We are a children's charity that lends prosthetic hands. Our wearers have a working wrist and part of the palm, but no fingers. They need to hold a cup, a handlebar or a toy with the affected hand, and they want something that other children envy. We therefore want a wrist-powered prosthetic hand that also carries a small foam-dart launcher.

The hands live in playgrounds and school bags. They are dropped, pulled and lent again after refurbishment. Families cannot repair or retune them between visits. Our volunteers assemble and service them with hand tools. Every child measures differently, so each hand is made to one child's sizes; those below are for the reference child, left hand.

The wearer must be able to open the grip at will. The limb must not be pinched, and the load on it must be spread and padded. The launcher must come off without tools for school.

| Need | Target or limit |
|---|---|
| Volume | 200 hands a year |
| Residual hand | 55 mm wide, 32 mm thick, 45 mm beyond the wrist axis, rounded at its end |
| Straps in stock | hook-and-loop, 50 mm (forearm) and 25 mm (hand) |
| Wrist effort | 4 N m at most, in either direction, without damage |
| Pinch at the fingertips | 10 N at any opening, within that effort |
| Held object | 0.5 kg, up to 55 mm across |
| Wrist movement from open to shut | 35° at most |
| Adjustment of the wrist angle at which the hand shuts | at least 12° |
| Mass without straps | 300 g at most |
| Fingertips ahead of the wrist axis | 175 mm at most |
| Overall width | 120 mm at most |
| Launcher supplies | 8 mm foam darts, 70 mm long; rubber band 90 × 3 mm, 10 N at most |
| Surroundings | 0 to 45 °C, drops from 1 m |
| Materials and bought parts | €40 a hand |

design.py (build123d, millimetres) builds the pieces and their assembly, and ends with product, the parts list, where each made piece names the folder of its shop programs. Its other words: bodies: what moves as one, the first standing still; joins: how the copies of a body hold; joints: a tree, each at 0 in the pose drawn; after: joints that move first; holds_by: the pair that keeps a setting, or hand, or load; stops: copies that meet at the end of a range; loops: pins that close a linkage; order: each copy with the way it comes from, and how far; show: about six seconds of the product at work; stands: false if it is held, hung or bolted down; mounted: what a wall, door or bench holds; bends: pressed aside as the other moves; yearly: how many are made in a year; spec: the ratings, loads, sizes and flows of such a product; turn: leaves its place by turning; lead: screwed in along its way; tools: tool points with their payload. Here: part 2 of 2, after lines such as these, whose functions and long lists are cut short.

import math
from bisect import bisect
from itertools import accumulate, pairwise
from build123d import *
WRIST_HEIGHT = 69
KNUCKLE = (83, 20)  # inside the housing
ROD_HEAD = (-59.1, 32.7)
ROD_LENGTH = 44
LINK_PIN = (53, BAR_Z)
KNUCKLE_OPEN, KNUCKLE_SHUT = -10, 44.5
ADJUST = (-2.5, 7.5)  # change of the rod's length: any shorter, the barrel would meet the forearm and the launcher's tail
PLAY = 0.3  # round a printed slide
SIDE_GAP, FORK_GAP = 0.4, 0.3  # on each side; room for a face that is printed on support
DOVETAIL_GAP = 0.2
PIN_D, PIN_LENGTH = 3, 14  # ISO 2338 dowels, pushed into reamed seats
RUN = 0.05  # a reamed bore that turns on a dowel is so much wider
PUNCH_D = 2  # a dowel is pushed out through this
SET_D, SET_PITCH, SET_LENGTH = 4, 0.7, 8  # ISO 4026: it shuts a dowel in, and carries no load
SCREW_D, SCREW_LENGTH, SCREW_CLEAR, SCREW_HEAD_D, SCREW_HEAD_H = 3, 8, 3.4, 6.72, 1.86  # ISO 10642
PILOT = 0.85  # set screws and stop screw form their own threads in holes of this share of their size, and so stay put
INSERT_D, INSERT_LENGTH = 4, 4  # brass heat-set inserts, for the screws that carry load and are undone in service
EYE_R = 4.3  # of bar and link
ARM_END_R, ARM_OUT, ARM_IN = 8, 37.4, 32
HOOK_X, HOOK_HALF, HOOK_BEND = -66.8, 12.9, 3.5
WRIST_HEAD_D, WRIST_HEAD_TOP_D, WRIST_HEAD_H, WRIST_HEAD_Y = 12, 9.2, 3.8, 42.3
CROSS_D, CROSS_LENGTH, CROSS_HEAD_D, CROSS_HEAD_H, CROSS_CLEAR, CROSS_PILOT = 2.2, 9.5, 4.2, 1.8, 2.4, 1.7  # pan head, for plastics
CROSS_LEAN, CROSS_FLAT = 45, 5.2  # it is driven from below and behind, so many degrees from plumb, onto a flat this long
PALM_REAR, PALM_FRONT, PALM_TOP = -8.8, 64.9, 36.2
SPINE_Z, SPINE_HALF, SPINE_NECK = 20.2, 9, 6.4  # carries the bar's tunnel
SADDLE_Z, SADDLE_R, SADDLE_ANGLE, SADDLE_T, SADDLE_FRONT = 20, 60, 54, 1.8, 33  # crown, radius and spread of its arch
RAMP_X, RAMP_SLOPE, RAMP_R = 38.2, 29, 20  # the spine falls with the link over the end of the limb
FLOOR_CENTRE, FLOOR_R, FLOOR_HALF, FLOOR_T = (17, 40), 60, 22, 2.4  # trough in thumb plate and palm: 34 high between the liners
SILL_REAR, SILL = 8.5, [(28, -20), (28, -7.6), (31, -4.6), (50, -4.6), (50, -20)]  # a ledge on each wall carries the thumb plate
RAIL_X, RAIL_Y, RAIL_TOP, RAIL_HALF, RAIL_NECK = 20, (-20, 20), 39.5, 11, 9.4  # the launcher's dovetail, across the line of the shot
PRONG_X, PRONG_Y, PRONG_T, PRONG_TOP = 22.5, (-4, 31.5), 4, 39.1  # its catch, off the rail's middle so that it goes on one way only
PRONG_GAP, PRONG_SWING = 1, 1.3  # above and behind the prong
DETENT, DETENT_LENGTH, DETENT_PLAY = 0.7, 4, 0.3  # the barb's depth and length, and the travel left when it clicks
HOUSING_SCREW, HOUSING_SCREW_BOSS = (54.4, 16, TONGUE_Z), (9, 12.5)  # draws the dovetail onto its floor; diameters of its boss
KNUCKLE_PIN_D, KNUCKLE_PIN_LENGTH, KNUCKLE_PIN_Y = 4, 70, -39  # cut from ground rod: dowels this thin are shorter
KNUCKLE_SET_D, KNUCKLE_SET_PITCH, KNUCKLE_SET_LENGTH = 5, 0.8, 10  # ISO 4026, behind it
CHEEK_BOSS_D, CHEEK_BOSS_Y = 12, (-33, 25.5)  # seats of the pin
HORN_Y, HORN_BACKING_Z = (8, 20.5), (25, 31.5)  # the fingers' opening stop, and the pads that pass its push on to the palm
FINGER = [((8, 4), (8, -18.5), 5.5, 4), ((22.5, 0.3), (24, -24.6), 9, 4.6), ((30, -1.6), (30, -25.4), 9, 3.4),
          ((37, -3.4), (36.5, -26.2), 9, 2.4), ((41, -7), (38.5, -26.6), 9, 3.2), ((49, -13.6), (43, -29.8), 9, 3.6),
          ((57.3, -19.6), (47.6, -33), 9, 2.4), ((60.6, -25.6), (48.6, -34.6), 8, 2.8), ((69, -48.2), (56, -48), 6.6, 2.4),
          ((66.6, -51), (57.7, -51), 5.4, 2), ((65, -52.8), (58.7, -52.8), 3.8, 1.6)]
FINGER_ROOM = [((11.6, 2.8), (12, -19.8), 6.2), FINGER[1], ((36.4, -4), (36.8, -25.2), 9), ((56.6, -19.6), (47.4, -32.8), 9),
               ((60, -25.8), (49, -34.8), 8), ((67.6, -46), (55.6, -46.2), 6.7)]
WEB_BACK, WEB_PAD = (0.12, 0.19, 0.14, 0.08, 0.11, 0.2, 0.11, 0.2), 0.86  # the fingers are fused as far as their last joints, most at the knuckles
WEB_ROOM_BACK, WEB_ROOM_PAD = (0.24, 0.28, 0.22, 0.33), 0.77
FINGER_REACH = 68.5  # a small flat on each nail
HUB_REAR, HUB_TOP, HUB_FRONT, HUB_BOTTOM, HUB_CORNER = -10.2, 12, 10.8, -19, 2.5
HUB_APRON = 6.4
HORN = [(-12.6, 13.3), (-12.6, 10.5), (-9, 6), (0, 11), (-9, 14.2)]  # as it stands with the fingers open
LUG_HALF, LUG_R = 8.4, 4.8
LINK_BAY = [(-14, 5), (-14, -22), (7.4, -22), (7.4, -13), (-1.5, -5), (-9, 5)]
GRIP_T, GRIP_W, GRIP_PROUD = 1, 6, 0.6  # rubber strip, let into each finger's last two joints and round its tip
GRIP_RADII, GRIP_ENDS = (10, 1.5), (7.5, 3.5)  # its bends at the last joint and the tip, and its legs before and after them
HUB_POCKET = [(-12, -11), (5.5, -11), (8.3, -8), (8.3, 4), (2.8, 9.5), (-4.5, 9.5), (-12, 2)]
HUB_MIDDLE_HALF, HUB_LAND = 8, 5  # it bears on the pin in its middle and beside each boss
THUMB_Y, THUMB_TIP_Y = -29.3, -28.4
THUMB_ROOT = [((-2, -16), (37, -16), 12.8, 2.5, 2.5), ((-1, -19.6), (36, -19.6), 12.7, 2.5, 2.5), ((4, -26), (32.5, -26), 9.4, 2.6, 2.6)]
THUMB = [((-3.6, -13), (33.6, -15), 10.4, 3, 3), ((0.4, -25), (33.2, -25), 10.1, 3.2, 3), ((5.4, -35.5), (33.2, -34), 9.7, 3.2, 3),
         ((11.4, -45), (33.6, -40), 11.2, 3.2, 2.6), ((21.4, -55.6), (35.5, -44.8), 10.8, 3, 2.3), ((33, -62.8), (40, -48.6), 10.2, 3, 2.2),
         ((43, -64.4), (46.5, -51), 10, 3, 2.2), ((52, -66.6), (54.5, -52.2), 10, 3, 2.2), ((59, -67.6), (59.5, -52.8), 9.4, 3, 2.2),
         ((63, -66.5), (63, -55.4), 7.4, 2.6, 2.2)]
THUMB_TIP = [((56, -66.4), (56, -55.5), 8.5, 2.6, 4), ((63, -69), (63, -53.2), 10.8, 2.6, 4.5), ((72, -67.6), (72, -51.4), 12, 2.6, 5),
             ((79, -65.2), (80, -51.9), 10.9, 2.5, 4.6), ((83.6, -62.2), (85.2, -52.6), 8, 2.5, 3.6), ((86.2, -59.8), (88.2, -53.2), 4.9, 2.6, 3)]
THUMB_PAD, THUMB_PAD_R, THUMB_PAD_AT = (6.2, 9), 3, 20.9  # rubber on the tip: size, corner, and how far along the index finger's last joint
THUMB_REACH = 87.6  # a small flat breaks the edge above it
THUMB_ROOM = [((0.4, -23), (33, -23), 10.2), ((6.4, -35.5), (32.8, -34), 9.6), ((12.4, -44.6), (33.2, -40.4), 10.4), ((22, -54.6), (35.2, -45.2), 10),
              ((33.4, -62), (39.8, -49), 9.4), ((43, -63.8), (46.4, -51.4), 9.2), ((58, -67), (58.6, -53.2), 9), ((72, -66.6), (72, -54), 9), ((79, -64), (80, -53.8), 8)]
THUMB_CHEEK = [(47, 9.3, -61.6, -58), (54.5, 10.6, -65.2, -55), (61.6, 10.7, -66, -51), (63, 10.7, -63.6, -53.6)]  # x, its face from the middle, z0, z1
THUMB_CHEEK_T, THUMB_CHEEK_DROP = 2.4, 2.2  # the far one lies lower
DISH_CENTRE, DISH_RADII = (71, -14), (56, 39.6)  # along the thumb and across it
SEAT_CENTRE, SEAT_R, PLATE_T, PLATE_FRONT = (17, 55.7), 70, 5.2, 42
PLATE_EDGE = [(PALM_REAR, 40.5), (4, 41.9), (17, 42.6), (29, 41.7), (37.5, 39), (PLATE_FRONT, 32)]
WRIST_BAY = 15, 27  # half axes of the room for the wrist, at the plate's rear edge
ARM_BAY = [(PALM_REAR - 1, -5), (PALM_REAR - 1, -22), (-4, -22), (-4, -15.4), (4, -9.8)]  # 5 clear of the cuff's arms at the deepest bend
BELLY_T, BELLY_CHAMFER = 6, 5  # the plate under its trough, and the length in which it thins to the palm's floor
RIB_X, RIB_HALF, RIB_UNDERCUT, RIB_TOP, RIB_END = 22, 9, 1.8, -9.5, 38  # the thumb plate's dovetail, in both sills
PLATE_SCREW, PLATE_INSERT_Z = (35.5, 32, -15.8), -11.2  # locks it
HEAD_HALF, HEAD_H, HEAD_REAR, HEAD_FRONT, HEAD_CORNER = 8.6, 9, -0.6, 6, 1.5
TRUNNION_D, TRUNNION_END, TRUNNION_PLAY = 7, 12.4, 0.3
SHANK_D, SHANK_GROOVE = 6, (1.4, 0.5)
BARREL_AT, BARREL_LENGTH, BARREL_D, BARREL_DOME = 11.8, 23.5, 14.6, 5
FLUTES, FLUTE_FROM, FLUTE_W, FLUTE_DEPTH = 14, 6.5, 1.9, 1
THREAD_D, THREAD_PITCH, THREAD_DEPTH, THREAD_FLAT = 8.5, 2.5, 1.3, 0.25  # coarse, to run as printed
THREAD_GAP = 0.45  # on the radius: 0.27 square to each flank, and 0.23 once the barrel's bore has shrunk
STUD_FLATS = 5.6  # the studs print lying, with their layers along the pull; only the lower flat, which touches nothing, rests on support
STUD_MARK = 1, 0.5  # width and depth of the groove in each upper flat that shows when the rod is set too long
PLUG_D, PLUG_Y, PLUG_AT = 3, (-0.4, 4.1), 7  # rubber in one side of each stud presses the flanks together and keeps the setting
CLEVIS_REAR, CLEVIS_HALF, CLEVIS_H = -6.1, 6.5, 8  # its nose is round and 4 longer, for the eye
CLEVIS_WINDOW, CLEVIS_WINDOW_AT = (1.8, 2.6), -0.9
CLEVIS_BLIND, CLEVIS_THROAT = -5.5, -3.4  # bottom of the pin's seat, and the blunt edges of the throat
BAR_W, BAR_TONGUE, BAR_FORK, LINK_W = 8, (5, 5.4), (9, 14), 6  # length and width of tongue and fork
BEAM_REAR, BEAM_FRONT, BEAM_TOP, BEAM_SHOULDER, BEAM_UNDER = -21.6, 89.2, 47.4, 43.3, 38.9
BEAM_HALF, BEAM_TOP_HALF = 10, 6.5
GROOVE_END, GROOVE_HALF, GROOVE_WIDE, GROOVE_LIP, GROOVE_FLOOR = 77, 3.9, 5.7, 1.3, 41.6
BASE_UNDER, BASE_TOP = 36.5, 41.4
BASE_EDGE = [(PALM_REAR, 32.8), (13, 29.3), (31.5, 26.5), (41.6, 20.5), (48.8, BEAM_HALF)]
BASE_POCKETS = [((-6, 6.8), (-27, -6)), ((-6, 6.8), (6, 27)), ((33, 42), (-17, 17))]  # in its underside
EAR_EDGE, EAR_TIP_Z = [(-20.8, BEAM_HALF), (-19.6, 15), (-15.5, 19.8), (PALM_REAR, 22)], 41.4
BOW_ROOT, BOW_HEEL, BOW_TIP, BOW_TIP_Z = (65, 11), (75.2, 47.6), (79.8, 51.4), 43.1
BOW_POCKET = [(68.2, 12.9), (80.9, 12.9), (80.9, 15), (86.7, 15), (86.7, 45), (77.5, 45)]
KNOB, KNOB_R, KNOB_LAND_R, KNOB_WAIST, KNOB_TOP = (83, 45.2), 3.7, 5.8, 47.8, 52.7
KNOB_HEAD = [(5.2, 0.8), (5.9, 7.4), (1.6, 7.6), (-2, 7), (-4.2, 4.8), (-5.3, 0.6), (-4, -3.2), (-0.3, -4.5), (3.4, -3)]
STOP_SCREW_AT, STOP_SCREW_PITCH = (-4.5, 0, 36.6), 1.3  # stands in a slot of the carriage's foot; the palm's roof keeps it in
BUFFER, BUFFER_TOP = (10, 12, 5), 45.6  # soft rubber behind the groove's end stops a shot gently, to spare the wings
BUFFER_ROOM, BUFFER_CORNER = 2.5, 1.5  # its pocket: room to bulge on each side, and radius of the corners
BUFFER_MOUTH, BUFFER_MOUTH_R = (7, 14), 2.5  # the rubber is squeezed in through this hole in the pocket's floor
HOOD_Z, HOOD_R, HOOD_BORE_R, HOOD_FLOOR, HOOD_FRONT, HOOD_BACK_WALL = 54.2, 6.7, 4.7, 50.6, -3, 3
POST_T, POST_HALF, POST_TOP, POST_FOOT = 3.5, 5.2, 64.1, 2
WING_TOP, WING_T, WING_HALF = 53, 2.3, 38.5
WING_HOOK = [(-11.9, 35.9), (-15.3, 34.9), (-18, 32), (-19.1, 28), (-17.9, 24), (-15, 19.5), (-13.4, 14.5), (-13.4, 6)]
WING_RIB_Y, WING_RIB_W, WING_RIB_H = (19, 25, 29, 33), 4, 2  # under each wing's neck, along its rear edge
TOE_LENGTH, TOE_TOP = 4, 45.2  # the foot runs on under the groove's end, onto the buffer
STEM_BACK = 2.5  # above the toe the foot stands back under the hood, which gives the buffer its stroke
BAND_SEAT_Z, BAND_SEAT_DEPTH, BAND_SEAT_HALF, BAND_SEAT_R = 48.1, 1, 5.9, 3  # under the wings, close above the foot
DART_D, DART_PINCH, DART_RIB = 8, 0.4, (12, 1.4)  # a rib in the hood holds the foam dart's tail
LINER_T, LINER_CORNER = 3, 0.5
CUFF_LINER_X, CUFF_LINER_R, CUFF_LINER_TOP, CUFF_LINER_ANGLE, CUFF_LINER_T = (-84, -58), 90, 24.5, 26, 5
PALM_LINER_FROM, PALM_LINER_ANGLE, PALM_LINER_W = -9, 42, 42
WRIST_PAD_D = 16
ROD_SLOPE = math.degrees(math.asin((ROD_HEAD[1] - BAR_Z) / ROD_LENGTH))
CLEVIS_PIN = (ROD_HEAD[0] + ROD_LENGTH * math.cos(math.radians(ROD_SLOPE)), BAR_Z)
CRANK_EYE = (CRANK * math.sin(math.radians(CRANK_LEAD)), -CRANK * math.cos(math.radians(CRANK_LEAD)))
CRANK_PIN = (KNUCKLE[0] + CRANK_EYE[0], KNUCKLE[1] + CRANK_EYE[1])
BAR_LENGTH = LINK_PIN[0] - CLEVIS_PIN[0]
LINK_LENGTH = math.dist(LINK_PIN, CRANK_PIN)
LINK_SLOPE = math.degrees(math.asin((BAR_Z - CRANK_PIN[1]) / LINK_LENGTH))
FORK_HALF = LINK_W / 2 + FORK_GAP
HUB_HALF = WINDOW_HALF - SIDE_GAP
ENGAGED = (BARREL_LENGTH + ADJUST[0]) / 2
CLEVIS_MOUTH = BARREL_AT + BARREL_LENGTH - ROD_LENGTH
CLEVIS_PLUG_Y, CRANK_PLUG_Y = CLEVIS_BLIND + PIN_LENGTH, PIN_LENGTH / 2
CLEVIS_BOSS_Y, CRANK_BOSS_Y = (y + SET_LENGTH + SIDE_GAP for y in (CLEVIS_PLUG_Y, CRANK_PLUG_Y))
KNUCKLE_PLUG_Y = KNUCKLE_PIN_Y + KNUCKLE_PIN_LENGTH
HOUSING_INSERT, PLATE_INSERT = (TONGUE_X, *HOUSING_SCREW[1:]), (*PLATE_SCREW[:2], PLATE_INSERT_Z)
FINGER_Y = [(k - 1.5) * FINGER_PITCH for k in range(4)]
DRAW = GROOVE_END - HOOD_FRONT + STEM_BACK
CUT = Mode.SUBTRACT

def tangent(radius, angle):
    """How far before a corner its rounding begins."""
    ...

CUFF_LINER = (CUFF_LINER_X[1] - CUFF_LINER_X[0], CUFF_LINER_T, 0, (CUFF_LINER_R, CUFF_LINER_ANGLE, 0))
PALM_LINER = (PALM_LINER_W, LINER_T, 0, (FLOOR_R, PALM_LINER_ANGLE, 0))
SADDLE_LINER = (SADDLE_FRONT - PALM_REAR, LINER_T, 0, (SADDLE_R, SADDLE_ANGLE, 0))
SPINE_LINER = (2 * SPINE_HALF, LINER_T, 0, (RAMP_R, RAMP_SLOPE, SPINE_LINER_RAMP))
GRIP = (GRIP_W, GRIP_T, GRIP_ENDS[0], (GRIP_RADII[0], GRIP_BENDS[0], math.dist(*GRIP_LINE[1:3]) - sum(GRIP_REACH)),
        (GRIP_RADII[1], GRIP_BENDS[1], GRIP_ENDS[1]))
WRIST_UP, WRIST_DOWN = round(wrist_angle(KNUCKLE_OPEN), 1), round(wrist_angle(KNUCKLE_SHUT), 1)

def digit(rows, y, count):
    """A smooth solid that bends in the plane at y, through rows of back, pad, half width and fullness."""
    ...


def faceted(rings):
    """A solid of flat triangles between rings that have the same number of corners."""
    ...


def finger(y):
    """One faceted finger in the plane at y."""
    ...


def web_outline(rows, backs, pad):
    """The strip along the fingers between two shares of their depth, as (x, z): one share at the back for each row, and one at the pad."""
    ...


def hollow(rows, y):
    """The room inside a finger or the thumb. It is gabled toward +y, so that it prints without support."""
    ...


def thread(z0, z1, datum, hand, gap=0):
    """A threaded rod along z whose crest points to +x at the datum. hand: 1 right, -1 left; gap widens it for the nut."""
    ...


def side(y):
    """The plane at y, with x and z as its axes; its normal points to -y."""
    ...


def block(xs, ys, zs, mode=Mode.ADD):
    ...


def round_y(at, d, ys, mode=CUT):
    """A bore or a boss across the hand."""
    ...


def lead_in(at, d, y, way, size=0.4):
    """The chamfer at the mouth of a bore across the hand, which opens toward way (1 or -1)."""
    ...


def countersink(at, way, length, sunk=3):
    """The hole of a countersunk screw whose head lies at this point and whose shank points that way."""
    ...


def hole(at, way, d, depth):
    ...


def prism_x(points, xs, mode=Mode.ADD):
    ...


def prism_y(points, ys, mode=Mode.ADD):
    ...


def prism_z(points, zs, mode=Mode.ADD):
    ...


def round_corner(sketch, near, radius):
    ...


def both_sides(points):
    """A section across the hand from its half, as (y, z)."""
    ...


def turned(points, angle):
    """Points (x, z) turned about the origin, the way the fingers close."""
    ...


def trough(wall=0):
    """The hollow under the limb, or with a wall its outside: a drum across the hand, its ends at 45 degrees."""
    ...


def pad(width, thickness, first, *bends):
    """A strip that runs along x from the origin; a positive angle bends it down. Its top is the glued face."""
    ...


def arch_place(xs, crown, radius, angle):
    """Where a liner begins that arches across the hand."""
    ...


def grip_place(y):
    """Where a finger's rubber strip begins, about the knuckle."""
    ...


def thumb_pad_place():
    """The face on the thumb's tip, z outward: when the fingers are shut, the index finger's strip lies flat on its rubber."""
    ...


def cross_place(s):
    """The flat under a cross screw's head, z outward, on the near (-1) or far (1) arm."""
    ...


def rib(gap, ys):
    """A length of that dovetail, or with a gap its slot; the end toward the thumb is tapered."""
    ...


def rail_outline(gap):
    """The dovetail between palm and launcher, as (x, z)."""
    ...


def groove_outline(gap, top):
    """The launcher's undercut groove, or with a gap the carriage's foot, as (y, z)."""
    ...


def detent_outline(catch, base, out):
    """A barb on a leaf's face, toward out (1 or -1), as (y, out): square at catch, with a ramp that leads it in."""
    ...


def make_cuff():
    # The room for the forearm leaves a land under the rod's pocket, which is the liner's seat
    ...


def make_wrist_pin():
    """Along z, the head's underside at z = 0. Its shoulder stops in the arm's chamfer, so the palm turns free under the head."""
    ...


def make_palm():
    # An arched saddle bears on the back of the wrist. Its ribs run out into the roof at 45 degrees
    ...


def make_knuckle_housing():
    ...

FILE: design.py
def make_finger_block():
    """About the knuckle axis."""
    seat = pad(GRIP_W + 2 * FORK_GAP, 2 * GRIP_T, GRIP_ENDS[0] + FORK_GAP, GRIP[3], (*GRIP[4][:2], GRIP_ENDS[1] + 2))
    with BuildPart() as fingers:
        with BuildSketch(Plane.XZ) as hub:
            Polygon((HUB_REAR, HUB_TOP), (HUB_REAR, -3), (-4, -9.5), (HUB_APRON, -9.5), (HUB_APRON, HUB_BOTTOM), (HUB_FRONT, HUB_BOTTOM),
                    (HUB_FRONT, HUB_TOP), align=None)
            round_corner(hub, (HUB_REAR, HUB_TOP), HUB_CORNER)
            round_corner(hub, (HUB_FRONT, HUB_TOP), 9)
            round_corner(hub, (HUB_FRONT, HUB_BOTTOM), 4)
        extrude(amount=HUB_HALF, both=True)
        for y in FINGER_Y:
            add(finger(y))
        prism_y(web_outline(FINGER, WEB_BACK, WEB_PAD), (FINGER_Y[0], FINGER_Y[-1]))
        split(bisect_by=Plane.YZ.offset(FINGER_REACH), keep=Keep.BOTTOM)

        # The fingers are hollow and have seats for their rubber strips; the hub's pockets let pliers reach its pin
        for y in FINGER_Y:
            add(hollow(FINGER_ROOM, y), mode=CUT)
            add(grip_place(y) * Pos(-FORK_GAP, 0, 0) * seat, mode=CUT)
        prism_y(web_outline(FINGER_ROOM, WEB_ROOM_BACK, WEB_ROOM_PAD), (FINGER_Y[0], FINGER_Y[-1] - 2), CUT)
        for s, y in zip((-1, 1), CHEEK_BOSS_Y):
            prism_y(HUB_POCKET, sorted((s * HUB_MIDDLE_HALF, y - s * HUB_LAND)), CUT)
        prism_y(HUB_POCKET, (CHEEK_BOSS_Y[1] - FORK_GAP, HUB_HALF), CUT)

        # Two horns under the launcher's bow are the opening stop
        for s in (-1, 1):
            prism_y(turned(HORN, -KNUCKLE_OPEN), sorted(s * y for y in HORN_Y))

        # Crank, forked for the link; a set screw shuts its pin in
        x, z = CRANK_EYE
        with BuildSketch(Plane.XZ):
            with Locations(CRANK_EYE):
                Circle(LUG_R)
            Polygon((x - LUG_R, z), (x, HUB_BOTTOM), (HUB_APRON + 2, HUB_BOTTOM), (HUB_APRON + 2, -5), (-LUG_R - 1.5, -5), align=None)
        extrude(amount=LUG_HALF, both=True)
        round_y(CRANK_EYE, 2 * LUG_R - 1, (LUG_HALF, CRANK_BOSS_Y), Mode.ADD)
        prism_y(LINK_BAY, (-FORK_HALF, FORK_HALF), CUT)
        round_y(CRANK_EYE, PUNCH_D, (-LUG_HALF, 0))
        round_y(CRANK_EYE, PIN_D, (-PIN_LENGTH / 2, LUG_HALF))
        round_y(CRANK_EYE, PILOT * SET_D, (CRANK_PLUG_Y - 1, CRANK_BOSS_Y))

        # The hub turns on the knuckle pin; its ends pass the cheeks' bosses
        round_y((0, 0), KNUCKLE_PIN_D + RUN, (-50, 50))
        for s, y in zip((-1, 1), CHEEK_BOSS_Y):
            with BuildSketch(side(s * HUB_HALF)):
                with Locations((HUB_REAR, 0)):
                    SlotCenterToCenter(-2 * HUB_REAR, CHEEK_BOSS_D + 2 * SIDE_GAP)
            extrude(amount=HUB_HALF - abs(y) + FORK_GAP, both=True, mode=CUT)
        lead_in((0, 0), KNUCKLE_PIN_D + RUN, CHEEK_BOSS_Y[1] - FORK_GAP, 1, 0.3)
    return fingers.part


def make_thumb():
    with BuildPart() as tip:
        add(digit(THUMB_TIP, THUMB_TIP_Y, 8))
        for face in (Plane(thumb_pad_place()), Plane.YZ.offset(THUMB_REACH)):
            split(bisect_by=face, keep=Keep.BOTTOM)
        with BuildSketch(Plane((DISH_CENTRE[0], THUMB_TIP_Y, DISH_CENTRE[1]))):
            Ellipse(*DISH_RADII)
            split(bisect_by=Plane.XZ)
        revolve(axis=Axis((0, THUMB_TIP_Y, DISH_CENTRE[1]), (1, 0, 0)), mode=CUT)

    # Seen from above
    with BuildPart() as outline:
        with BuildSketch(Plane.XY.offset(-30)):
            with BuildLine():
                near = Spline(*[(x, -y) for x, y in PLATE_EDGE])
                far = Spline(*[(x, y - max(x, 0) / 14) for x, y in PLATE_EDGE])
                Line(near @ 0, far @ 0)
                Line(near @ 1, far @ 1)
            make_face()
            with Locations((PALM_REAR, 0)):
                Ellipse(*WRIST_BAY, mode=CUT)
        extrude(amount=30, dir=(0, 0, 1))

    with BuildPart() as thumb:
        # Plate, curved to the palm's seat
        round_y(SEAT_CENTRE, 2 * (SEAT_R + PLATE_T), (-50, 50), Mode.ADD)
        add(trough(BELLY_T))
        add(outline.part, mode=Mode.INTERSECT)
        chamfer_ends = [(x, FLOOR_CENTRE[1] - math.sqrt((FLOOR_R + t) ** 2 - (x - FLOOR_CENTRE[0]) ** 2))
                        for x, t in ((PLATE_FRONT, FLOOR_T), (PLATE_FRONT - BELLY_CHAMFER, BELLY_T + 0.5))]
        prism_y([*chamfer_ends, (PLATE_FRONT, -30)], (-50, 50), CUT)

        add(digit(THUMB_ROOT, THUMB_Y, 7))
        add(digit(THUMB, THUMB_Y, 28))
        add(tip.part)

        # A cheek on each side of the last joint grows out of the shank
        for s, drop in ((-1, 0), (1, THUMB_CHEEK_DROP)):
            add(faceted([[(x, THUMB_Y + s * y, z - drop) for y, z in ((face, z0), (face, z1), (face - THUMB_CHEEK_T, z1), (face - THUMB_CHEEK_T, z0))]
                         for x, face, z0, z1 in THUMB_CHEEK]))
        round_y(SEAT_CENTRE, 2 * SEAT_R, (-50, 50))
        add(trough(), mode=CUT)
        add(hollow(THUMB_ROOM, THUMB_Y), mode=CUT)

        # Dovetails, the screw that locks them, and room for the cuff's arms
        for s in (-1, 1):
            add(rib(0, sorted((s * (SILL[0][0] + 0.5), s * RIB_END))))
        countersink(PLATE_SCREW, (0, 0, 1), PLATE_T + 1, 2 * BELLY_T)
        prism_y(ARM_BAY, (-ARM_OUT - PLAY, ARM_OUT + PLAY), CUT)
    return thumb.part


def stud(z0, z1, datum, hand):
    """A threaded stud with both ends chamfered to the thread's root, and a flat above and below."""
    root, crest = THREAD_D / 2 - THREAD_DEPTH - 0.2, THREAD_D / 2 + 0.2
    rise = crest - root
    blank = Wire.make_polygon([(0, 0, z0), (root, 0, z0), (crest, 0, z0 + rise), (crest, 0, z1 - rise), (root, 0, z1), (0, 0, z1)])
    slab = Solid.make_box(STUD_FLATS, 2 * THREAD_D, z1 - z0 + 2, Plane((-STUD_FLATS / 2, -THREAD_D, z0 - 1)))
    return thread(z0 - 0.5, z1 + 0.5, datum, hand) & (Solid.revolve(Face(blank), 360, Axis.Z) & slab)


def stud_mark(datum, way):
    """The groove in a stud's upper flat. The barrel, whose end is at the datum, covers it up to the longest setting."""
    width, depth = STUD_MARK
    edge = datum + way * ADJUST[1] / 2
    block((-THREAD_D, depth - STUD_FLATS / 2), (-THREAD_D, THREAD_D), (edge, edge + way * width), CUT)


def make_rod_end():
    """Along z from the trunnions' axis, with the right-hand thread."""
    with BuildPart() as rod:
        block((-HEAD_H / 2, HEAD_H / 2), (-HEAD_HALF, HEAD_HALF), (HEAD_REAR, HEAD_FRONT))
        fillet(rod.edges().filter_by(Axis.Y).group_by(Axis.Z)[0], HEAD_CORNER)
        with BuildSketch(Plane.XZ):
            Circle(TRUNNION_D / 2)
            split(bisect_by=Plane.XZ.offset(-HEAD_REAR), keep=Keep.BOTTOM)
        extrude(amount=TRUNNION_END, both=True)
        Cylinder(SHANK_D / 2, BARREL_AT + 2, align=(Align.CENTER, Align.CENTER, Align.MIN))
        for s in (-1, 1):
            block((-SHANK_GROOVE[0] / 2, SHANK_GROOVE[0] / 2), (s * (SHANK_D / 2 - SHANK_GROOVE[1]), s * SHANK_D), (HEAD_FRONT, BARREL_AT - 0.5), CUT)
        add(stud(BARREL_AT, BARREL_AT + ENGAGED, BARREL_AT, 1))
        round_y((0, BARREL_AT + PLUG_AT), PLUG_D, (PLUG_Y[0], THREAD_D))
        stud_mark(BARREL_AT, 1)
    return rod.part

def make_barrel():
    """Along z from its domed end: a turnbuckle, right-hand at the dome and left-hand at the front."""
    r, mouth, middle = BARREL_D / 2, THREAD_D / 2 + THREAD_GAP + 0.1, BARREL_LENGTH / 2
    lead = THREAD_DEPTH + 0.3
    with BuildPart() as barrel:
        with BuildSketch(Plane.XZ):
            with BuildLine():
                Polyline((r, BARREL_DOME), (r, BARREL_LENGTH - 0.8), (r - 0.8, BARREL_LENGTH), (mouth, BARREL_LENGTH),
                         (mouth - lead, BARREL_LENGTH - lead), (mouth - lead, middle + lead + 0.1), (mouth, middle + 0.1), (mouth, middle - 0.1),
                         (mouth - lead, middle - lead - 0.1), (mouth - lead, lead), (mouth, 0), (mouth + 0.5, 0))
                TangentArc((r, BARREL_DOME), (mouth + 0.5, 0), tangent=(0, -1))
            make_face()
        revolve(axis=Axis.Z)
        with BuildSketch(Plane.XY.offset(FLUTE_FROM)):
            with PolarLocations(r, FLUTES):
                Polygon((-FLUTE_DEPTH, 0), (FLUTE_DEPTH, -FLUTE_W), (FLUTE_DEPTH, FLUTE_W), align=None)
        extrude(amount=BARREL_LENGTH, mode=CUT)
        add(thread(-0.5, middle - 0.05, 0, 1, THREAD_GAP), mode=CUT)
        add(thread(middle + 0.05, BARREL_LENGTH + 0.5, BARREL_LENGTH, -1, THREAD_GAP), mode=CUT)
    return barrel.part


def make_clevis():
    """Along z, its pin at the origin and the left-hand thread toward -z."""
    h, slot = CLEVIS_H / 2, BAR_TONGUE[1] / 2 + FORK_GAP
    with BuildPart() as clevis:
        with BuildSketch(Plane.XZ):
            Circle(h)
            Rectangle(CLEVIS_H, -CLEVIS_REAR, align=(Align.CENTER, Align.MAX))
        extrude(amount=CLEVIS_HALF, both=True)
        add(stud(CLEVIS_MOUTH - ENGAGED, CLEVIS_REAR + 1.5, CLEVIS_MOUTH, -1))
        round_y((0, CLEVIS_MOUTH - PLUG_AT), PLUG_D, (PLUG_Y[0], THREAD_D))
        stud_mark(CLEVIS_MOUTH, -1)

        # A cone and a round throat spread the stud's pull into both cheeks
        with Locations((0, 0, CLEVIS_REAR)):
            Cone(THREAD_D / 2 - THREAD_DEPTH - 0.2, h - 0.1, THREAD_DEPTH + 0.1, align=(Align.CENTER, Align.CENTER, Align.MAX))
        round_y((0, 0), 2 * (EYE_R + FORK_GAP), (-slot, slot))
        block((-h, h), (-slot, slot), (CLEVIS_THROAT, 0), CUT)

        # The pin slides in from the far side, where a set screw shuts it in, and is pushed out through the window
        round_y((0, 0), CLEVIS_H, (CLEVIS_HALF, CLEVIS_BOSS_Y), Mode.ADD)
        round_y((0, 0), PIN_D, (CLEVIS_BLIND, CLEVIS_PLUG_Y))
        round_y((0, 0), PILOT * SET_D, (CLEVIS_PLUG_Y - 1, CLEVIS_BOSS_Y))
        long, high = CLEVIS_WINDOW
        block((-high / 2, high / 2), (-CLEVIS_HALF, CLEVIS_BLIND), (CLEVIS_WINDOW_AT - long / 2, CLEVIS_WINDOW_AT + long / 2), CUT)
    return clevis.part


def make_slide_bar():
    """Along x from the clevis pin: a tongue at the rear, and at the front a fork whose pin the tunnel's walls keep in."""
    (tongue, narrow), (fork, wide), flare = BAR_TONGUE, BAR_FORK, BAR_FORK[1] - BAR_W
    half = [(narrow / 2, -EYE_R - 1), (narrow / 2, tongue), (BAR_W / 2, tongue + 3), (BAR_W / 2, BAR_LENGTH - fork - flare),
            (wide / 2, BAR_LENGTH - fork), (wide / 2, BAR_LENGTH + EYE_R + 1)]
    with BuildPart() as bar:
        with BuildSketch(Plane.XZ):
            with Locations((BAR_LENGTH / 2, 0)):
                SlotCenterToCenter(BAR_LENGTH, 2 * EYE_R)
        extrude(amount=wide, both=True)
        prism_z([(x, y) for y, x in both_sides(half)], (-2 * EYE_R, 2 * EYE_R), Mode.INTERSECT)
        block((BAR_LENGTH - EYE_R - PLAY, BAR_LENGTH + 2 * EYE_R), (-FORK_HALF, FORK_HALF), (-2 * EYE_R, 2 * EYE_R), CUT)
        round_y((0, 0), PIN_D + RUN, (-wide, wide))
        lead_in((0, 0), PIN_D + RUN, narrow / 2, 1, 0.3)
        round_y((BAR_LENGTH, 0), PIN_D, (-wide, wide))
        lead_in((BAR_LENGTH, 0), PIN_D, wide / 2, 1, 0.3)
    return bar.part


def make_link():
    """Along x from the bar's pin to the crank pin; it turns on both."""
    with BuildPart() as link:
        with BuildSketch(Plane.XZ):
            with Locations((LINK_LENGTH / 2, 0)):
                SlotCenterToCenter(LINK_LENGTH, 2 * EYE_R)
        extrude(amount=LINK_W / 2, both=True)
        for x in (0, LINK_LENGTH):
            round_y((x, 0), PIN_D + RUN, (-LINK_W, LINK_W))
            for s in (-1, 1):
                lead_in((x, 0), PIN_D + RUN, s * LINK_W / 2, s, 0.3)
    return link.part


def make_launcher():
    tail_under = RAIL_TOP + DOVETAIL_GAP
    with BuildPart() as bow:
        with BuildSketch(Plane.XY.offset(BEAM_UNDER)):
            with BuildLine():
                Polyline((BOW_ROOT[0], 0), BOW_ROOT, BOW_HEEL)
                TangentArc(BOW_TIP, BOW_HEEL, tangent=(-1, 0))
                Polyline(BOW_TIP, (BEAM_FRONT, BOW_TIP[1]), (BEAM_FRONT, 0), (BOW_ROOT[0], 0))
            make_face()
        extrude(amount=BEAM_TOP - BEAM_UNDER, dir=(0, 0, 1))
        prism_x([(BEAM_TOP_HALF, BEAM_TOP), (BOW_TIP[1], BOW_TIP_Z), (BOW_TIP[1], BEAM_TOP)], (BOW_ROOT[0], BEAM_FRONT), CUT)
        with BuildSketch(Plane.XY.offset(BASE_TOP)):
            Polygon(*BOW_POCKET, align=None)
            with Locations(KNOB):
                Circle(KNOB_LAND_R, mode=CUT)
        extrude(amount=10, mode=CUT)

        # Knob for the band, with its lip toward the outside
        x, y = KNOB
        neck = [(x + KNOB_R * u / math.hypot(u, v), y + KNOB_R * v / math.hypot(u, v)) for u, v in KNOB_HEAD]
        head = [(x + u, y + v) for u, v in KNOB_HEAD]
        add(faceted([[(*p, z) for p in ring] for ring, z in ((neck, BASE_TOP), (neck, KNOB_WAIST), (head, KNOB_TOP - 0.6), (head, KNOB_TOP))]))

    with BuildPart() as half:
        add(bow.part)
        with BuildSketch(Plane.XY.offset(BASE_UNDER)):
            with BuildLine():
                Line(*BASE_EDGE[:2])
                edge = Spline(*BASE_EDGE[1:], tangents=(Vector(BASE_EDGE[1]) - Vector(BASE_EDGE[0]), (1, -2.2)))
                Polyline(edge @ 1, (BASE_EDGE[-1][0], 0), (PALM_REAR, 0), BASE_EDGE[0])
            make_face()
        extrude(amount=BASE_TOP - BASE_UNDER, dir=(0, 0, 1))

        # Ear that shields the rod
        with BuildSketch(Plane.XY.offset(tail_under)):
            with BuildLine():
                edge = Spline(*EAR_EDGE)
                Polyline(edge @ 1, (PALM_REAR, BEAM_HALF), edge @ 0)
            make_face()
        extrude(amount=BEAM_SHOULDER - tail_under, dir=(0, 0, 1))
        prism_x([(BEAM_HALF, BEAM_SHOULDER), (EAR_EDGE[-1][1] + 1, EAR_TIP_Z), (EAR_EDGE[-1][1] + 1, BEAM_SHOULDER)], (BEAM_REAR, PALM_REAR), CUT)

    with BuildPart() as launcher:
        prism_x(both_sides([(BEAM_HALF, BEAM_UNDER), (BEAM_HALF, BEAM_SHOULDER), (BEAM_TOP_HALF, BEAM_TOP)]), (BEAM_REAR, BOW_ROOT[0]))
        block((BEAM_REAR, PALM_REAR), (-BEAM_HALF, BEAM_HALF), (BEAM_UNDER, tail_under), CUT)
        add(half.part)
        mirror(half.part, Plane.XZ)
        prism_x(groove_outline(0, BEAM_TOP + 1), (BEAM_REAR - 1, GROOVE_END), CUT)

        # Dovetail, and a prong that hooks behind the rail; 4 N rearward on its tip, at the base's far edge, frees it
        stop, prong_x, prong_z = RAIL_Y[0] - 0.1, (PRONG_X - PRONG_T / 2, PRONG_X + PRONG_T / 2), (BASE_UNDER, PRONG_TOP)
        prism_y(rail_outline(DOVETAIL_GAP), (stop, 50), CUT)
        block((PRONG_X - PRONG_T, PRONG_X + PRONG_T), (PRONG_Y[0], 50), (PRONG_TOP, PRONG_TOP + PRONG_GAP), CUT)
        block(prong_x, (stop, PRONG_Y[0]), (BASE_UNDER, BASE_TOP))
        with BuildSketch(Plane.XY.offset(BASE_UNDER)) as prong:
            with Locations((PRONG_X, PRONG_Y[0])):
                Rectangle(PRONG_T, PRONG_Y[1] - PRONG_Y[0], align=(Align.CENTER, Align.MIN))
            fillet(prong.vertices().group_by(Axis.Y)[-1], 1.2)
        extrude(amount=PRONG_TOP - BASE_UNDER)
        prism_z([(x, y) for y, x in reversed(detent_outline(RAIL_Y[1] + DETENT_PLAY, prong_x[1], 1))], prong_z)

        for xs, ys in BASE_POCKETS:
            block(xs, ys, (BASE_UNDER, BEAM_UNDER), CUT)

        # Pocket of the buffer, which is glued by its front end. The floor carries it and ties the wall that takes the shot
        floor = BUFFER_TOP - BUFFER[2]
        with BuildSketch(Plane.XY.offset(floor)):
            with Locations((GROOVE_END, 0)):
                RectangleRounded(BUFFER[0], BUFFER[1] + 2 * BUFFER_ROOM, BUFFER_CORNER, align=(Align.MIN, Align.CENTER))
        extrude(amount=BUFFER[2], mode=CUT)
        with BuildSketch(Plane.XY.offset(BEAM_UNDER)):
            with Locations((GROOVE_END, 0)):
                RectangleRounded(*BUFFER_MOUTH, BUFFER_MOUTH_R, align=(Align.MIN, Align.CENTER))
        extrude(amount=floor - BEAM_UNDER, mode=CUT)

        # Seat of the stop screw
        countersink(STOP_SCREW_AT, (0, 0, 1), SCREW_HEAD_H)
        hole(STOP_SCREW_AT, (0, 0, 1), PILOT * SCREW_D, SCREW_LENGTH)
    return launcher.part


def make_carriage():
    """The hood takes the dart's tail, the notch under the wings the band, and the wings two fingers of the other hand."""
    wing_under = WING_TOP - WING_T
    rib_under = wing_under - WING_RIB_H
    with BuildPart() as carriage:
        with BuildSketch(Plane.XY.offset(rib_under)):
            with BuildLine():
                hook = Spline(*WING_HOOK)
                Polyline(hook @ 0, (WING_HOOK[0][0], WING_HALF), (BEAM_REAR, WING_HALF), (BEAM_REAR, WING_HOOK[-1][1]), hook @ 1)
            make_face()
            mirror(about=Plane.XZ)
        extrude(amount=WING_TOP - rib_under, dir=(0, 0, 1))

        # Under the wings only the ribs are left, clear of the band
        rib = zip(WING_RIB_Y, (wing_under, rib_under, rib_under, wing_under))
        prism_x(both_sides([*rib, (WING_HALF, wing_under), (WING_HALF, WING_TOP)]), (BEAM_REAR, HOOD_FRONT), Mode.INTERSECT)
        block((BEAM_REAR + WING_RIB_W, HOOD_FRONT), (-WING_HALF, WING_HALF), (rib_under, wing_under), CUT)

        with BuildSketch(Plane.YZ.offset(BEAM_REAR)):
            with Locations((0, HOOD_Z)):
                Circle(HOOD_R)
            split(bisect_by=Plane.XZ.offset(-BEAM_TOP - PLAY), keep=Keep.BOTTOM)
        extrude(amount=HOOD_FRONT - BEAM_REAR)

        face, crown = BEAM_REAR + POST_T, HOOD_Z + HOOD_R
        prism_y([(BEAM_REAR, HOOD_Z), (face + POST_FOOT, HOOD_Z), (face + POST_FOOT, crown - 2.2), (face, crown + 1), (face, POST_TOP), (BEAM_REAR, POST_TOP)],
                (-POST_HALF, POST_HALF))
        prism_x(groove_outline(PLAY, HOOD_FLOOR - 1), (BEAM_REAR, HOOD_FRONT + TOE_LENGTH))
        block((HOOD_FRONT, HOOD_FRONT + TOE_LENGTH), (-GROOVE_WIDE, GROOVE_WIDE), (TOE_TOP, HOOD_FLOOR), CUT)
        block((HOOD_FRONT - STEM_BACK, HOOD_FRONT), (-GROOVE_WIDE, GROOVE_WIDE), (TOE_TOP, BEAM_TOP + PLAY), CUT)

        # Slot for the stop screw, and seat of the band
        with BuildSketch(Plane.XY.offset(GROOVE_FLOOR)):
            with Locations((STOP_SCREW_AT[0] + SCREW_D / 2, 0)):
                Rectangle(DRAW, SCREW_D + 2 * SIDE_GAP, align=(Align.MAX, Align.CENTER))
        extrude(amount=TOE_TOP - GROOVE_FLOOR, mode=CUT)
        with BuildSketch(Plane.XY.offset(BAND_SEAT_Z)):
            with Locations((BEAM_REAR, 0)):
                Rectangle(2 * (BAND_SEAT_DEPTH + BAND_SEAT_R), 2 * HOOD_R)
            with Locations((BEAM_REAR + BAND_SEAT_DEPTH, 0)):
                RectangleRounded(4 * BAND_SEAT_R, 2 * BAND_SEAT_HALF, BAND_SEAT_R, align=(Align.MIN, Align.CENTER), mode=CUT)
        extrude(amount=wing_under - BAND_SEAT_Z, mode=CUT)

        with BuildSketch(Plane.YZ.offset(HOOD_FRONT)):
            with Locations((0, HOOD_Z)):
                Circle(HOOD_BORE_R)
            split(bisect_by=Plane.XZ.offset(-HOOD_FLOOR), keep=Keep.BOTTOM)
        extrude(amount=BEAM_REAR + HOOD_BACK_WALL - HOOD_FRONT, mode=CUT)
        rear, crest, roof = BEAM_REAR + HOOD_BACK_WALL, HOOD_FLOOR + DART_D - DART_PINCH, HOOD_Z + HOOD_BORE_R + 0.2
        prism_y([(rear, crest), (rear + DART_RIB[0] / 2, crest), (rear + DART_RIB[0], roof), (rear, roof)], (-DART_RIB[1] / 2, DART_RIB[1] / 2))
    return carriage.part


def make_cuff_liner():
    return pad(*CUFF_LINER)


def make_palm_liner():
    return pad(*PALM_LINER)


def make_saddle_liner():
    return pad(*SADDLE_LINER)


def make_spine_liner():
    return pad(*SPINE_LINER)


def make_grip_strip():
    return pad(*GRIP)


def make_thumb_pad():
    with BuildPart() as rubber:
        with BuildSketch():
            RectangleRounded(*THUMB_PAD, THUMB_PAD_R)
        extrude(amount=GRIP_T)
    return rubber.part


def make_wrist_pad():
    with BuildPart() as disc:
        Cylinder(WRIST_PAD_D / 2, LINER_T, align=(Align.CENTER, Align.CENTER, Align.MIN))
    return disc.part


def make_buffer():
    """A piece of rubber strip, along x from the groove's end."""
    with BuildPart() as buffer:
        Box(*BUFFER, align=(Align.MIN, Align.CENTER, Align.MAX))
    return buffer.part


def make_round(d, length):
    """A dowel or a length of cord, along z from 0."""
    with BuildPart() as pin:
        Cylinder(d / 2, length, align=(Align.CENTER, Align.CENTER, Align.MIN))
        chamfer(pin.edges().filter_by(GeomType.CIRCLE), d / 10)
    return pin.part


def make_set_screw(d, length):
    with BuildPart() as screw:
        Cylinder(d / 2, length, align=(Align.CENTER, Align.CENTER, Align.MAX))
        chamfer(screw.edges().sort_by(Axis.Z)[0], 0.45)
        with BuildSketch():
            RegularPolygon(d / 4, 6, major_radius=False)
        extrude(amount=-1.5, mode=CUT)
    return screw.part


def make_insert():
    with BuildPart() as insert:
        Cylinder(INSERT_D / 2, INSERT_LENGTH, align=(Align.CENTER, Align.CENTER, Align.MAX))
        Hole(SCREW_D / 2)
    return insert.part


def make_countersunk_screw():
    with BuildPart() as screw:
        Cylinder(SCREW_D / 2, SCREW_LENGTH, align=(Align.CENTER, Align.CENTER, Align.MAX))
        chamfer(screw.edges().sort_by(Axis.Z)[0], 0.3)
        Cone(SCREW_D / 2, SCREW_HEAD_D / 2, SCREW_HEAD_H, align=(Align.CENTER, Align.CENTER, Align.MAX))
        with BuildSketch():
            RegularPolygon(SCREW_D / 3, 6, major_radius=False)
        extrude(amount=-1.3, mode=CUT)
    return screw.part


def make_cross_screw():
    with BuildPart() as screw:
        Cylinder(CROSS_D / 2, CROSS_LENGTH, align=(Align.CENTER, Align.CENTER, Align.MAX))
        chamfer(screw.edges().sort_by(Axis.Z)[0], 0.8)
        Cylinder(CROSS_HEAD_D / 2, CROSS_HEAD_H, align=(Align.CENTER, Align.CENTER, Align.MIN))
        fillet(screw.edges().sort_by(Axis.Z)[-1], 0.7)
        with Locations((0, 0, CROSS_HEAD_H)):
            for turn in (0, 90):
                Box(CROSS_D, 0.5, CROSS_HEAD_H, rotation=(0, 0, turn), mode=CUT)
    return screw.part


def at(place, y=0):
    """A place (x, z) of the hand as a point of the product."""
    return (place[0], y, WRIST_HEIGHT + place[1])


if __name__ == "__main__":
    wrist = Pos(at((0, 0)))
    rod = Pos(at(ROD_HEAD)) * Rot(0, 90 + ROD_SLOPE, 0)
    knuckle = Pos(at(KNUCKLE))
    across, upward, forward = Rot(-90, 0, 0), Rot(180, 0, 0), Rot(0, -90, 0)
    floor_seat = Pos(FLOOR_CENTRE[0], 0, FLOOR_CENTRE[1]) * Rot(0, -PALM_LINER_FROM, 0) * Pos(0, 0, -FLOOR_R) * upward
    wrist_pin, cross_screw, wrist_pad, grip_strip = make_wrist_pin(), make_cross_screw(), make_wrist_pad(), make_grip_strip()
    pin, plug = make_round(PIN_D, PIN_LENGTH), make_round(PLUG_D, PLUG_Y[1] - PLUG_Y[0])
    set_screw, screw, insert = make_set_screw(SET_D, SET_LENGTH), make_countersunk_screw(), make_insert()
    assembly = Compound(children=[
        wrist * make_cuff(),  # Cuff-1
        wrist * make_palm(),  # Palm-1
        wrist * make_knuckle_housing(),  # Knuckle housing-1
        wrist * make_thumb(),  # Thumb-1
        wrist * thumb_pad_place() * make_thumb_pad(),  # Thumb pad-1
        wrist * Pos(HOUSING_SCREW) * forward * screw,  # Lock screw-1
        wrist * Pos(PLATE_SCREW) * upward * screw,  # Lock screw-2
        wrist * Pos(HOUSING_INSERT) * forward * insert,  # Insert-1
        wrist * Pos(PLATE_INSERT) * upward * insert,  # Insert-2
        knuckle * make_finger_block(),  # Finger block-1
        *[knuckle * grip_place(y) * grip_strip for y in FINGER_Y],  # Grip strip
        knuckle * Pos(0, KNUCKLE_PIN_Y, 0) * across * make_round(KNUCKLE_PIN_D, KNUCKLE_PIN_LENGTH),  # Knuckle pin-1
        wrist * Pos(0, -WRIST_HEAD_Y, 0) * Rot(90, 0, 0) * wrist_pin,  # Wrist pin-1
        wrist * Pos(0, WRIST_HEAD_Y, 0) * across * Rot(0, 0, 2 * CROSS_LEAN) * wrist_pin,  # Wrist pin-2
        *[wrist * cross_place(s) * cross_screw for s in (-1, 1)],  # Cross screw
        *[wrist * Pos(0, s * ARM_IN, 0) * Rot(90 * s, 0, 0) * wrist_pad for s in (-1, 1)],  # Wrist pad
        rod * make_rod_end(),  # Rod end-1
        rod * Pos(0, 0, BARREL_AT) * make_barrel(),  # Adjuster barrel-1
        rod * Pos(0, 0, ROD_LENGTH) * make_clevis(),  # Clevis-1
        *[rod * Pos(0, PLUG_Y[0], BARREL_AT + along) * across * plug for along in (PLUG_AT, BARREL_LENGTH - PLUG_AT)],  # Friction plug
        Pos(at(CLEVIS_PIN)) * make_slide_bar(),  # Slide bar-1
        Pos(at(LINK_PIN)) * Rot(0, LINK_SLOPE, 0) * make_link(),  # Link-1
        Pos(at(CLEVIS_PIN, CLEVIS_BLIND)) * across * pin,  # Linkage pin-1
        Pos(at(LINK_PIN, -PIN_LENGTH / 2)) * across * pin,  # Linkage pin-2
        Pos(at(CRANK_PIN, -PIN_LENGTH / 2)) * across * pin,  # Linkage pin-3
        Pos(at(CLEVIS_PIN, CLEVIS_PLUG_Y + SET_LENGTH)) * across * set_screw,  # Set screw-1
        Pos(at(CRANK_PIN, CRANK_PLUG_Y + SET_LENGTH)) * across * set_screw,  # Set screw-2
        knuckle * Pos(0, KNUCKLE_PLUG_Y + KNUCKLE_SET_LENGTH, 0) * across * make_set_screw(KNUCKLE_SET_D, KNUCKLE_SET_LENGTH),  # Knuckle screw-1
        wrist * make_launcher(),  # Launcher-1
        wrist * make_carriage(),  # Carriage-1
        Pos(at((GROOVE_END, BUFFER_TOP))) * make_buffer(),  # Buffer-1
        wrist * Pos(STOP_SCREW_AT) * upward * screw,  # Stop screw-1
        wrist * arch_place(CUFF_LINER_X, CUFF_LINER_TOP, CUFF_LINER_R, CUFF_LINER_ANGLE) * make_cuff_liner(),  # Cuff liner-1
        wrist * floor_seat * make_palm_liner(),  # Palm liner-1
        wrist * arch_place((PALM_REAR, SADDLE_FRONT), SADDLE_Z, SADDLE_R, SADDLE_ANGLE) * make_saddle_liner(),  # Saddle liner-1
        Pos(at((RAMP_X - tangent(RAMP_R, RAMP_SLOPE), SPINE_Z))) * make_spine_liner(),  # Spine liner-1
    ])

GREY, WHITE, BLUE = "#cfd0cd plastic", "#eeeeec plastic", "#2674fa plastic"
STAINLESS = {"material": "stainless steel 304", "finish": "stainless steel"}  # A2 screws and A1 dowels
ACROSS, BACK_ACROSS = (0, 1, 0), (0, -1, 0)
ALONG_ROD = (math.cos(math.radians(ROD_SLOPE)), 0, -math.sin(math.radians(ROD_SLOPE)))
PINCH_N, PINCH_MOST_N, WRIST_MOST_NM = 10, 24, 4
FLOOR_MOST_N, SADDLE_MOST_N = 157, 231  # what the limb presses on floor and saddle at the wearer's full effort
PINCH_SPOT = FINGER[8][1]
PINCH = at((KNUCKLE[0] + PINCH_SPOT[0], KNUCKLE[1] + PINCH_SPOT[1]), FINGER_Y[0])
THUMB_PAD_SPOT = tuple(Vector(at((0, 0))) + thumb_pad_place().position)
CROSS_WAY = (-math.sin(math.radians(CROSS_LEAN)), 0, -math.cos(math.radians(CROSS_LEAN)))
ADJUSTER_TURN = [180 * longer / THREAD_PITCH for longer in ADJUST]
GRIP_STRIPS = [f"Grip strip-{k + 1}" for k in range(len(FINGER_Y))]


def forming(kind, d, pitch, length, grams, head=0):
    """A bought screw that forms its own thread in the plastic."""
    return {"bought": f"{kind}{d} x {length}", **STAINLESS, "grams": grams,
            "threads": [{"male": True, "d": d, "pitch": -pitch, "from": (0, 0, -head), "to": (0, 0, -length)}]}


product = {
    "name": "Wrist-driven prosthetic hand with dart launcher",
    "yearly": 200,
    "pieces": {
        "Cuff": {"folder": "cuff", "material": "PLA", "finish": GREY},
        "Palm": {"folder": "palm", "material": "PLA", "finish": GREY},
        "Knuckle housing": {"folder": "knuckle_housing", "material": "PLA", "finish": GREY},
        "Thumb": {"folder": "thumb", "material": "PLA", "finish": GREY},
        "Finger block": {"folder": "finger_block", "material": "PLA", "finish": GREY},
        "Wrist pin": {"folder": "wrist_pin", "material": "PETG", "finish": WHITE},
        "Rod end": {"folder": "rod_end", "material": "PETG", "finish": BLUE},
        "Adjuster barrel": {"folder": "barrel", "material": "PETG", "finish": BLUE},
        "Clevis": {"folder": "clevis", "material": "PETG", "finish": BLUE},
        "Slide bar": {"folder": "slide_bar", "material": "PETG", "finish": BLUE},
        "Link": {"folder": "link", "material": "PETG", "finish": BLUE},
        "Launcher": {"folder": "launcher", "material": "PLA", "finish": BLUE},
        "Carriage": {"folder": "carriage", "material": "PETG", "finish": BLUE},
        "Cuff liner": {"folder": "cuff_liner", "material": "foam", "finish": "white foam"},
        "Palm liner": {"folder": "palm_liner", "material": "foam", "finish": "white foam"},
        "Saddle liner": {"folder": "saddle_liner", "material": "foam", "finish": "white foam"},
        "Spine liner": {"folder": "spine_liner", "material": "foam", "finish": "white foam"},
        "Wrist pad": {"folder": "wrist_pad", "material": "foam", "finish": "white foam"},
        "Grip strip": {"folder": "grip_strip", "material": "rubber", "finish": "#cfd0cd rubber"},
        "Thumb pad": {"folder": "thumb_pad", "material": "rubber", "finish": "#cfd0cd rubber"},
        "Knuckle pin": {"bought": f"ground rod {KNUCKLE_PIN_D} h8, cut to {KNUCKLE_PIN_LENGTH}", **STAINLESS, "grams": 6.9},
        "Linkage pin": {"bought": f"ISO2338 {PIN_D}x{PIN_LENGTH}", **STAINLESS},
        "Set screw": forming("set screw ISO 4026 M", SET_D, SET_PITCH, SET_LENGTH, 0.55),
        "Knuckle screw": forming("set screw ISO 4026 M", KNUCKLE_SET_D, KNUCKLE_SET_PITCH, KNUCKLE_SET_LENGTH, 1.05),
        "Stop screw": forming("countersunk screw for plastics ", SCREW_D, STOP_SCREW_PITCH, SCREW_LENGTH, 0.45, SCREW_HEAD_H),
        "Lock screw": {"bought": f"ISO10642 M{SCREW_D}x{SCREW_LENGTH}", **STAINLESS},
        "Insert": {"bought": f"INSERT M{SCREW_D}x{INSERT_LENGTH}", "material": "brass C360", "finish": "brass"},
        "Cross screw": {"bought": f"TAPPING {CROSS_D}x{CROSS_LENGTH}", **STAINLESS},
        "Buffer": {"bought": "rubber strip {0} x {2}, {1} long, 40 Shore A".format(*BUFFER), "material": "rubber NBR", "finish": "blue rubber", "grams": 0.8},
        "Friction plug": {"bought": f"rubber cord {PLUG_D} x {PLUG_Y[1] - PLUG_Y[0]:g}", "material": "rubber NBR", "finish": "black rubber", "grams": 0.04},
    },
    "bodies": {
        "palm": ["Palm-1", "Palm liner-1", "Saddle liner-1", "Spine liner-1", "Thumb-1", "Thumb pad-1", "Knuckle housing-1", "Lock screw-1", "Lock screw-2",
                 "Insert-1", "Insert-2", "Knuckle pin-1", "Knuckle screw-1", "Launcher-1", "Buffer-1", "Stop screw-1"],
        "cuff": ["Cuff-1", "Cuff liner-1", "Wrist pin-1", "Wrist pin-2", "Cross screw-1", "Cross screw-2", "Wrist pad-1", "Wrist pad-2"],
        "fingers": ["Finger block-1", *GRIP_STRIPS, "Linkage pin-3", "Set screw-2"],
        "bar": ["Slide bar-1", "Linkage pin-2"],
        "link": ["Link-1"],
        "rod end": ["Rod end-1", "Friction plug-1"],
        "barrel": ["Adjuster barrel-1"],
        "clevis": ["Clevis-1", "Friction plug-2", "Linkage pin-1", "Set screw-1"],
        "carriage": ["Carriage-1"],
    },
    "joins": [
        ["Launcher-1", "Palm-1", "snap"], ["Buffer-1", "Launcher-1", "glue"],
        ["Insert-1", "Knuckle housing-1", "press"], ["Insert-2", "Palm-1", "press"],
        ["Cuff liner-1", "Cuff-1", "glue"], ["Palm liner-1", "Thumb-1", "glue"], ["Saddle liner-1", "Palm-1", "glue"], ["Spine liner-1", "Palm-1", "glue"],
        ["Wrist pad-1", "Cuff-1", "glue"], ["Wrist pad-2", "Cuff-1", "glue"], ["Thumb pad-1", "Thumb-1", "glue"],
        *[[strip, "Finger block-1", "glue"] for strip in GRIP_STRIPS],
    ],
    "joints": [
        # The wearer's own wrist moves and holds it; unworn it falls shut. Both ends of its range shift with the adjuster
        {"name": "wrist", "type": "hinge", "on": "palm", "moves": "cuff", "at": at((0, 0)), "axis": BACK_ACROSS,
         "range": [WRIST_UP, WRIST_DOWN], "holds_by": "hand"},
        {"name": "knuckle", "type": "hinge", "on": "palm", "moves": "fingers", "at": at(KNUCKLE), "axis": ACROSS},
        {"name": "bar", "type": "slide", "on": "palm", "moves": "bar", "at": at(LINK_PIN), "axis": (1, 0, 0)},
        {"name": "link", "type": "hinge", "on": "bar", "moves": "link", "at": at(LINK_PIN), "axis": ACROSS},
        {"name": "rod head", "type": "hinge", "on": "cuff", "moves": "rod end", "at": at(ROD_HEAD), "axis": ACROSS},
        # The studs meet at the short end. The long end is the usable one: nothing stops it, but past it the studs' marks show
        {"name": "adjuster", "type": "screw", "on": "rod end", "moves": "barrel", "at": at(ROD_HEAD), "axis": ALONG_ROD, "pitch": THREAD_PITCH,
         "range": ADJUSTER_TURN, "after": {"wrist": 15},
         "holds_by": ["Friction plug-1", "Adjuster barrel-1"]},
        {"name": "clevis thread", "type": "screw", "on": "barrel", "moves": "clevis", "at": at(ROD_HEAD), "axis": ALONG_ROD, "pitch": -THREAD_PITCH},
        # The other hand draws it and lets go; the band that drives it forward is not drawn
        {"name": "draw", "type": "slide", "on": "palm", "moves": "carriage", "at": at((HOOD_FRONT, GROOVE_FLOOR)), "axis": (1, 0, 0),
         "range": [0, DRAW], "holds_by": "hand"},
    ],
    "loops": [
        {"between": ["link", "fingers"], "at": at(CRANK_PIN), "axis": ACROSS},
        {"between": ["clevis", "bar"], "at": at(CLEVIS_PIN, BAR_TONGUE[1] / 2), "axis": ACROSS},
    ],
    "stops": [
        {"joint": "wrist", "at": WRIST_UP, "between": ["Finger block-1", "Knuckle housing-1"]},
        {"joint": "wrist", "at": WRIST_DOWN, "between": ["Grip strip-1", "Thumb pad-1"]},
        {"joint": "adjuster", "at": ADJUSTER_TURN[0], "between": ["Rod end-1", "Clevis-1"]},
        {"joint": "draw", "at": 0, "between": ["Carriage-1", "Stop screw-1"]},
        {"joint": "draw", "at": DRAW, "between": ["Carriage-1", "Launcher-1"]},
    ],
    "bends": [["Buffer-1", "Carriage-1"]],
    "order": [
        {"put": ["Cuff-1"]},
        {"put": ["Cuff liner-1"], "from": (0, 0, -1), "travel": 40},
        {"group": "rod", "steps": [
            {"put": ["Rod end-1"]},
            {"put": ["Friction plug-1"], "from": ACROSS, "travel": 8},
            {"put": ["Adjuster barrel-1"], "from": ALONG_ROD, "travel": ENGAGED + 2, "lead": THREAD_PITCH, "at": at(ROD_HEAD)},
            {"group": "clevis", "steps": [{"put": ["Clevis-1"]}, {"put": ["Friction plug-2"], "from": ACROSS, "travel": 8}]},
            {"put": ["@clevis"], "from": ALONG_ROD, "travel": ENGAGED + 2, "lead": -THREAD_PITCH, "at": at(ROD_HEAD)}]},
        {"put": ["@rod"], "turn": {"at": at(ROD_HEAD), "axis": BACK_ACROSS, "angle": 90 + ROD_SLOPE},
         "path": [(HOOK_X + HOOK_BEND - ROD_HEAD[0], 0, 0), (-HOOK_BEND, 0, HOOK_BEND), (0, 0, 15)]},

        {"group": "hand", "steps": [
            {"put": ["Palm-1"]},
            {"put": ["Insert-2"], "from": (0, 0, -1), "travel": 12},
            {"put": ["Spine liner-1"], "path": [(-1, 0, -3), (-70, 0, 0)]},
            {"put": ["Thumb-1"], "from": ACROSS, "travel": 92},
            {"put": ["Lock screw-2"], "from": (0, 0, -1), "travel": 16},
            {"put": ["Thumb pad-1"], "from": (1, 0, 0), "travel": 8},
            {"put": ["Palm liner-1"], "path": [(0, 0, 9), (-65, 0, 0)]},
            {"group": "housing", "steps": [{"put": ["Knuckle housing-1"]}, {"put": ["Insert-1"], "from": (-1, 0, 0), "travel": 8}]},
            {"put": ["@housing"], "from": BACK_ACROSS, "travel": 92},
            {"put": ["Lock screw-1"], "from": (-1, 0, 0), "travel": 76},
            {"put": ["Saddle liner-1"], "path": [(0, 0, -3), (-50, 0, 0)]},
            {"group": "linkage", "steps": [
                {"put": ["Finger block-1"]},
                {"put": GRIP_STRIPS, "from": (-1, 0, -2), "travel": 15},
                {"put": ["Link-1"], "from": (-1, 0, 0), "travel": 25},
                {"put": ["Linkage pin-3"], "from": ACROSS, "travel": 45},
                {"put": ["Set screw-2"], "from": ACROSS, "travel": 32},
                {"put": ["Slide bar-1"], "from": (-1, 0, 0), "travel": 15},
                {"put": ["Linkage pin-2"], "from": ACROSS, "travel": 18}]},
            {"put": ["@linkage"], "from": (1, 0, 0), "travel": 115},
            {"put": ["Knuckle pin-1"], "from": ACROSS, "travel": 88},
            {"put": ["Knuckle screw-1"], "from": ACROSS, "travel": 14}]},
        {"put": ["@hand"], "from": (1, 0, 0), "travel": 30},
        {"put": ["Wrist pin-1"], "from": BACK_ACROSS, "travel": 14},
        {"put": ["Wrist pin-2"], "from": ACROSS, "travel": 14},
        {"put": ["Cross screw-1", "Cross screw-2"], "from": CROSS_WAY, "travel": 25},
        {"put": ["Wrist pad-1"], "path": [(0, 6, 0), (-25, 0, 0), (0, 0, -25)]},
        {"put": ["Wrist pad-2"], "path": [(0, -6, 0), (-25, 0, 0), (0, 0, -25)]},
        {"put": ["Linkage pin-1"], "from": ACROSS, "travel": 50},
        {"put": ["Set screw-1"], "from": ACROSS, "travel": 36},
        {"group": "launcher", "steps": [
            {"put": ["Launcher-1"]},
            {"put": ["Buffer-1"], "path": [((BUFFER_MOUTH[0] - BUFFER[0]) / 2, 0, -1.5), (0, 0, -10)]},
            {"put": ["Carriage-1"], "from": (-1, 0, 0), "travel": 26},
            {"put": ["Stop screw-1"], "from": (0, 0, -1), "travel": 12}]},
        {"put": ["@launcher"], "path": [(0, -56, 0), (0, 0, 20)]},
    ],
    "show": [
        {"move": {"wrist": WRIST_UP}, "seconds": 0.7},
        {"move": {"wrist": WRIST_DOWN}, "seconds": 1.5},
        {"move": {"wrist": 0}, "seconds": 1.3},
        {"move": {"draw": DRAW}, "seconds": 0.4},
        {"move": {"draw": 0}, "seconds": 1.1},
        {"move": {"wrist": 12, "adjuster": 360}, "seconds": 1},
    ],
    "stands": False,
    "mounted": ["Palm-1"],  # worn: the palm is strapped to the hand and the cuff to the forearm
    "tools": [{"on": "Finger block-1", "at": PINCH, "payload_kg": 0.5}],
    "spec": {
        "grams": 215,  # estimate: 180 for the hand with its straps, and 35 for the launcher
        "size": [246, 106, 133],
        "use": "held",  # worn on the arm
        "celsius": [0, 45],
        "drop_mm": 1000,
        "loads": [{"on": "Thumb-1", "newtons": PINCH_MOST_N, "way": (-0.7, 0, -0.7), "at": THUMB_PAD_SPOT},
                  {"on": "Thumb-1", "newtons": FLOOR_MOST_N, "way": (0, 0, -1), "at": at((RIB_X, FLOOR_CENTRE[1] - FLOOR_R))},
                  {"on": "Palm-1", "newtons": SADDLE_MOST_N, "way": (0, 0, 1), "at": at((0, SADDLE_Z))},
                  {"on": "Finger block-1", "newtons": PINCH_MOST_N, "way": (0.7, 0, 0.7), "at": PINCH},
                  {"joint": "wrist", "newton_metres": WRIST_MOST_NM}],
        "work": [{"drive": "wrist", "by": "arm",  # the wrist's own muscles
                  "out": "knuckle", "travel": KNUCKLE_SHUT - KNUCKLE_OPEN, "newtons": round(PINCH_N * math.hypot(*PINCH_SPOT))}],
    },
}
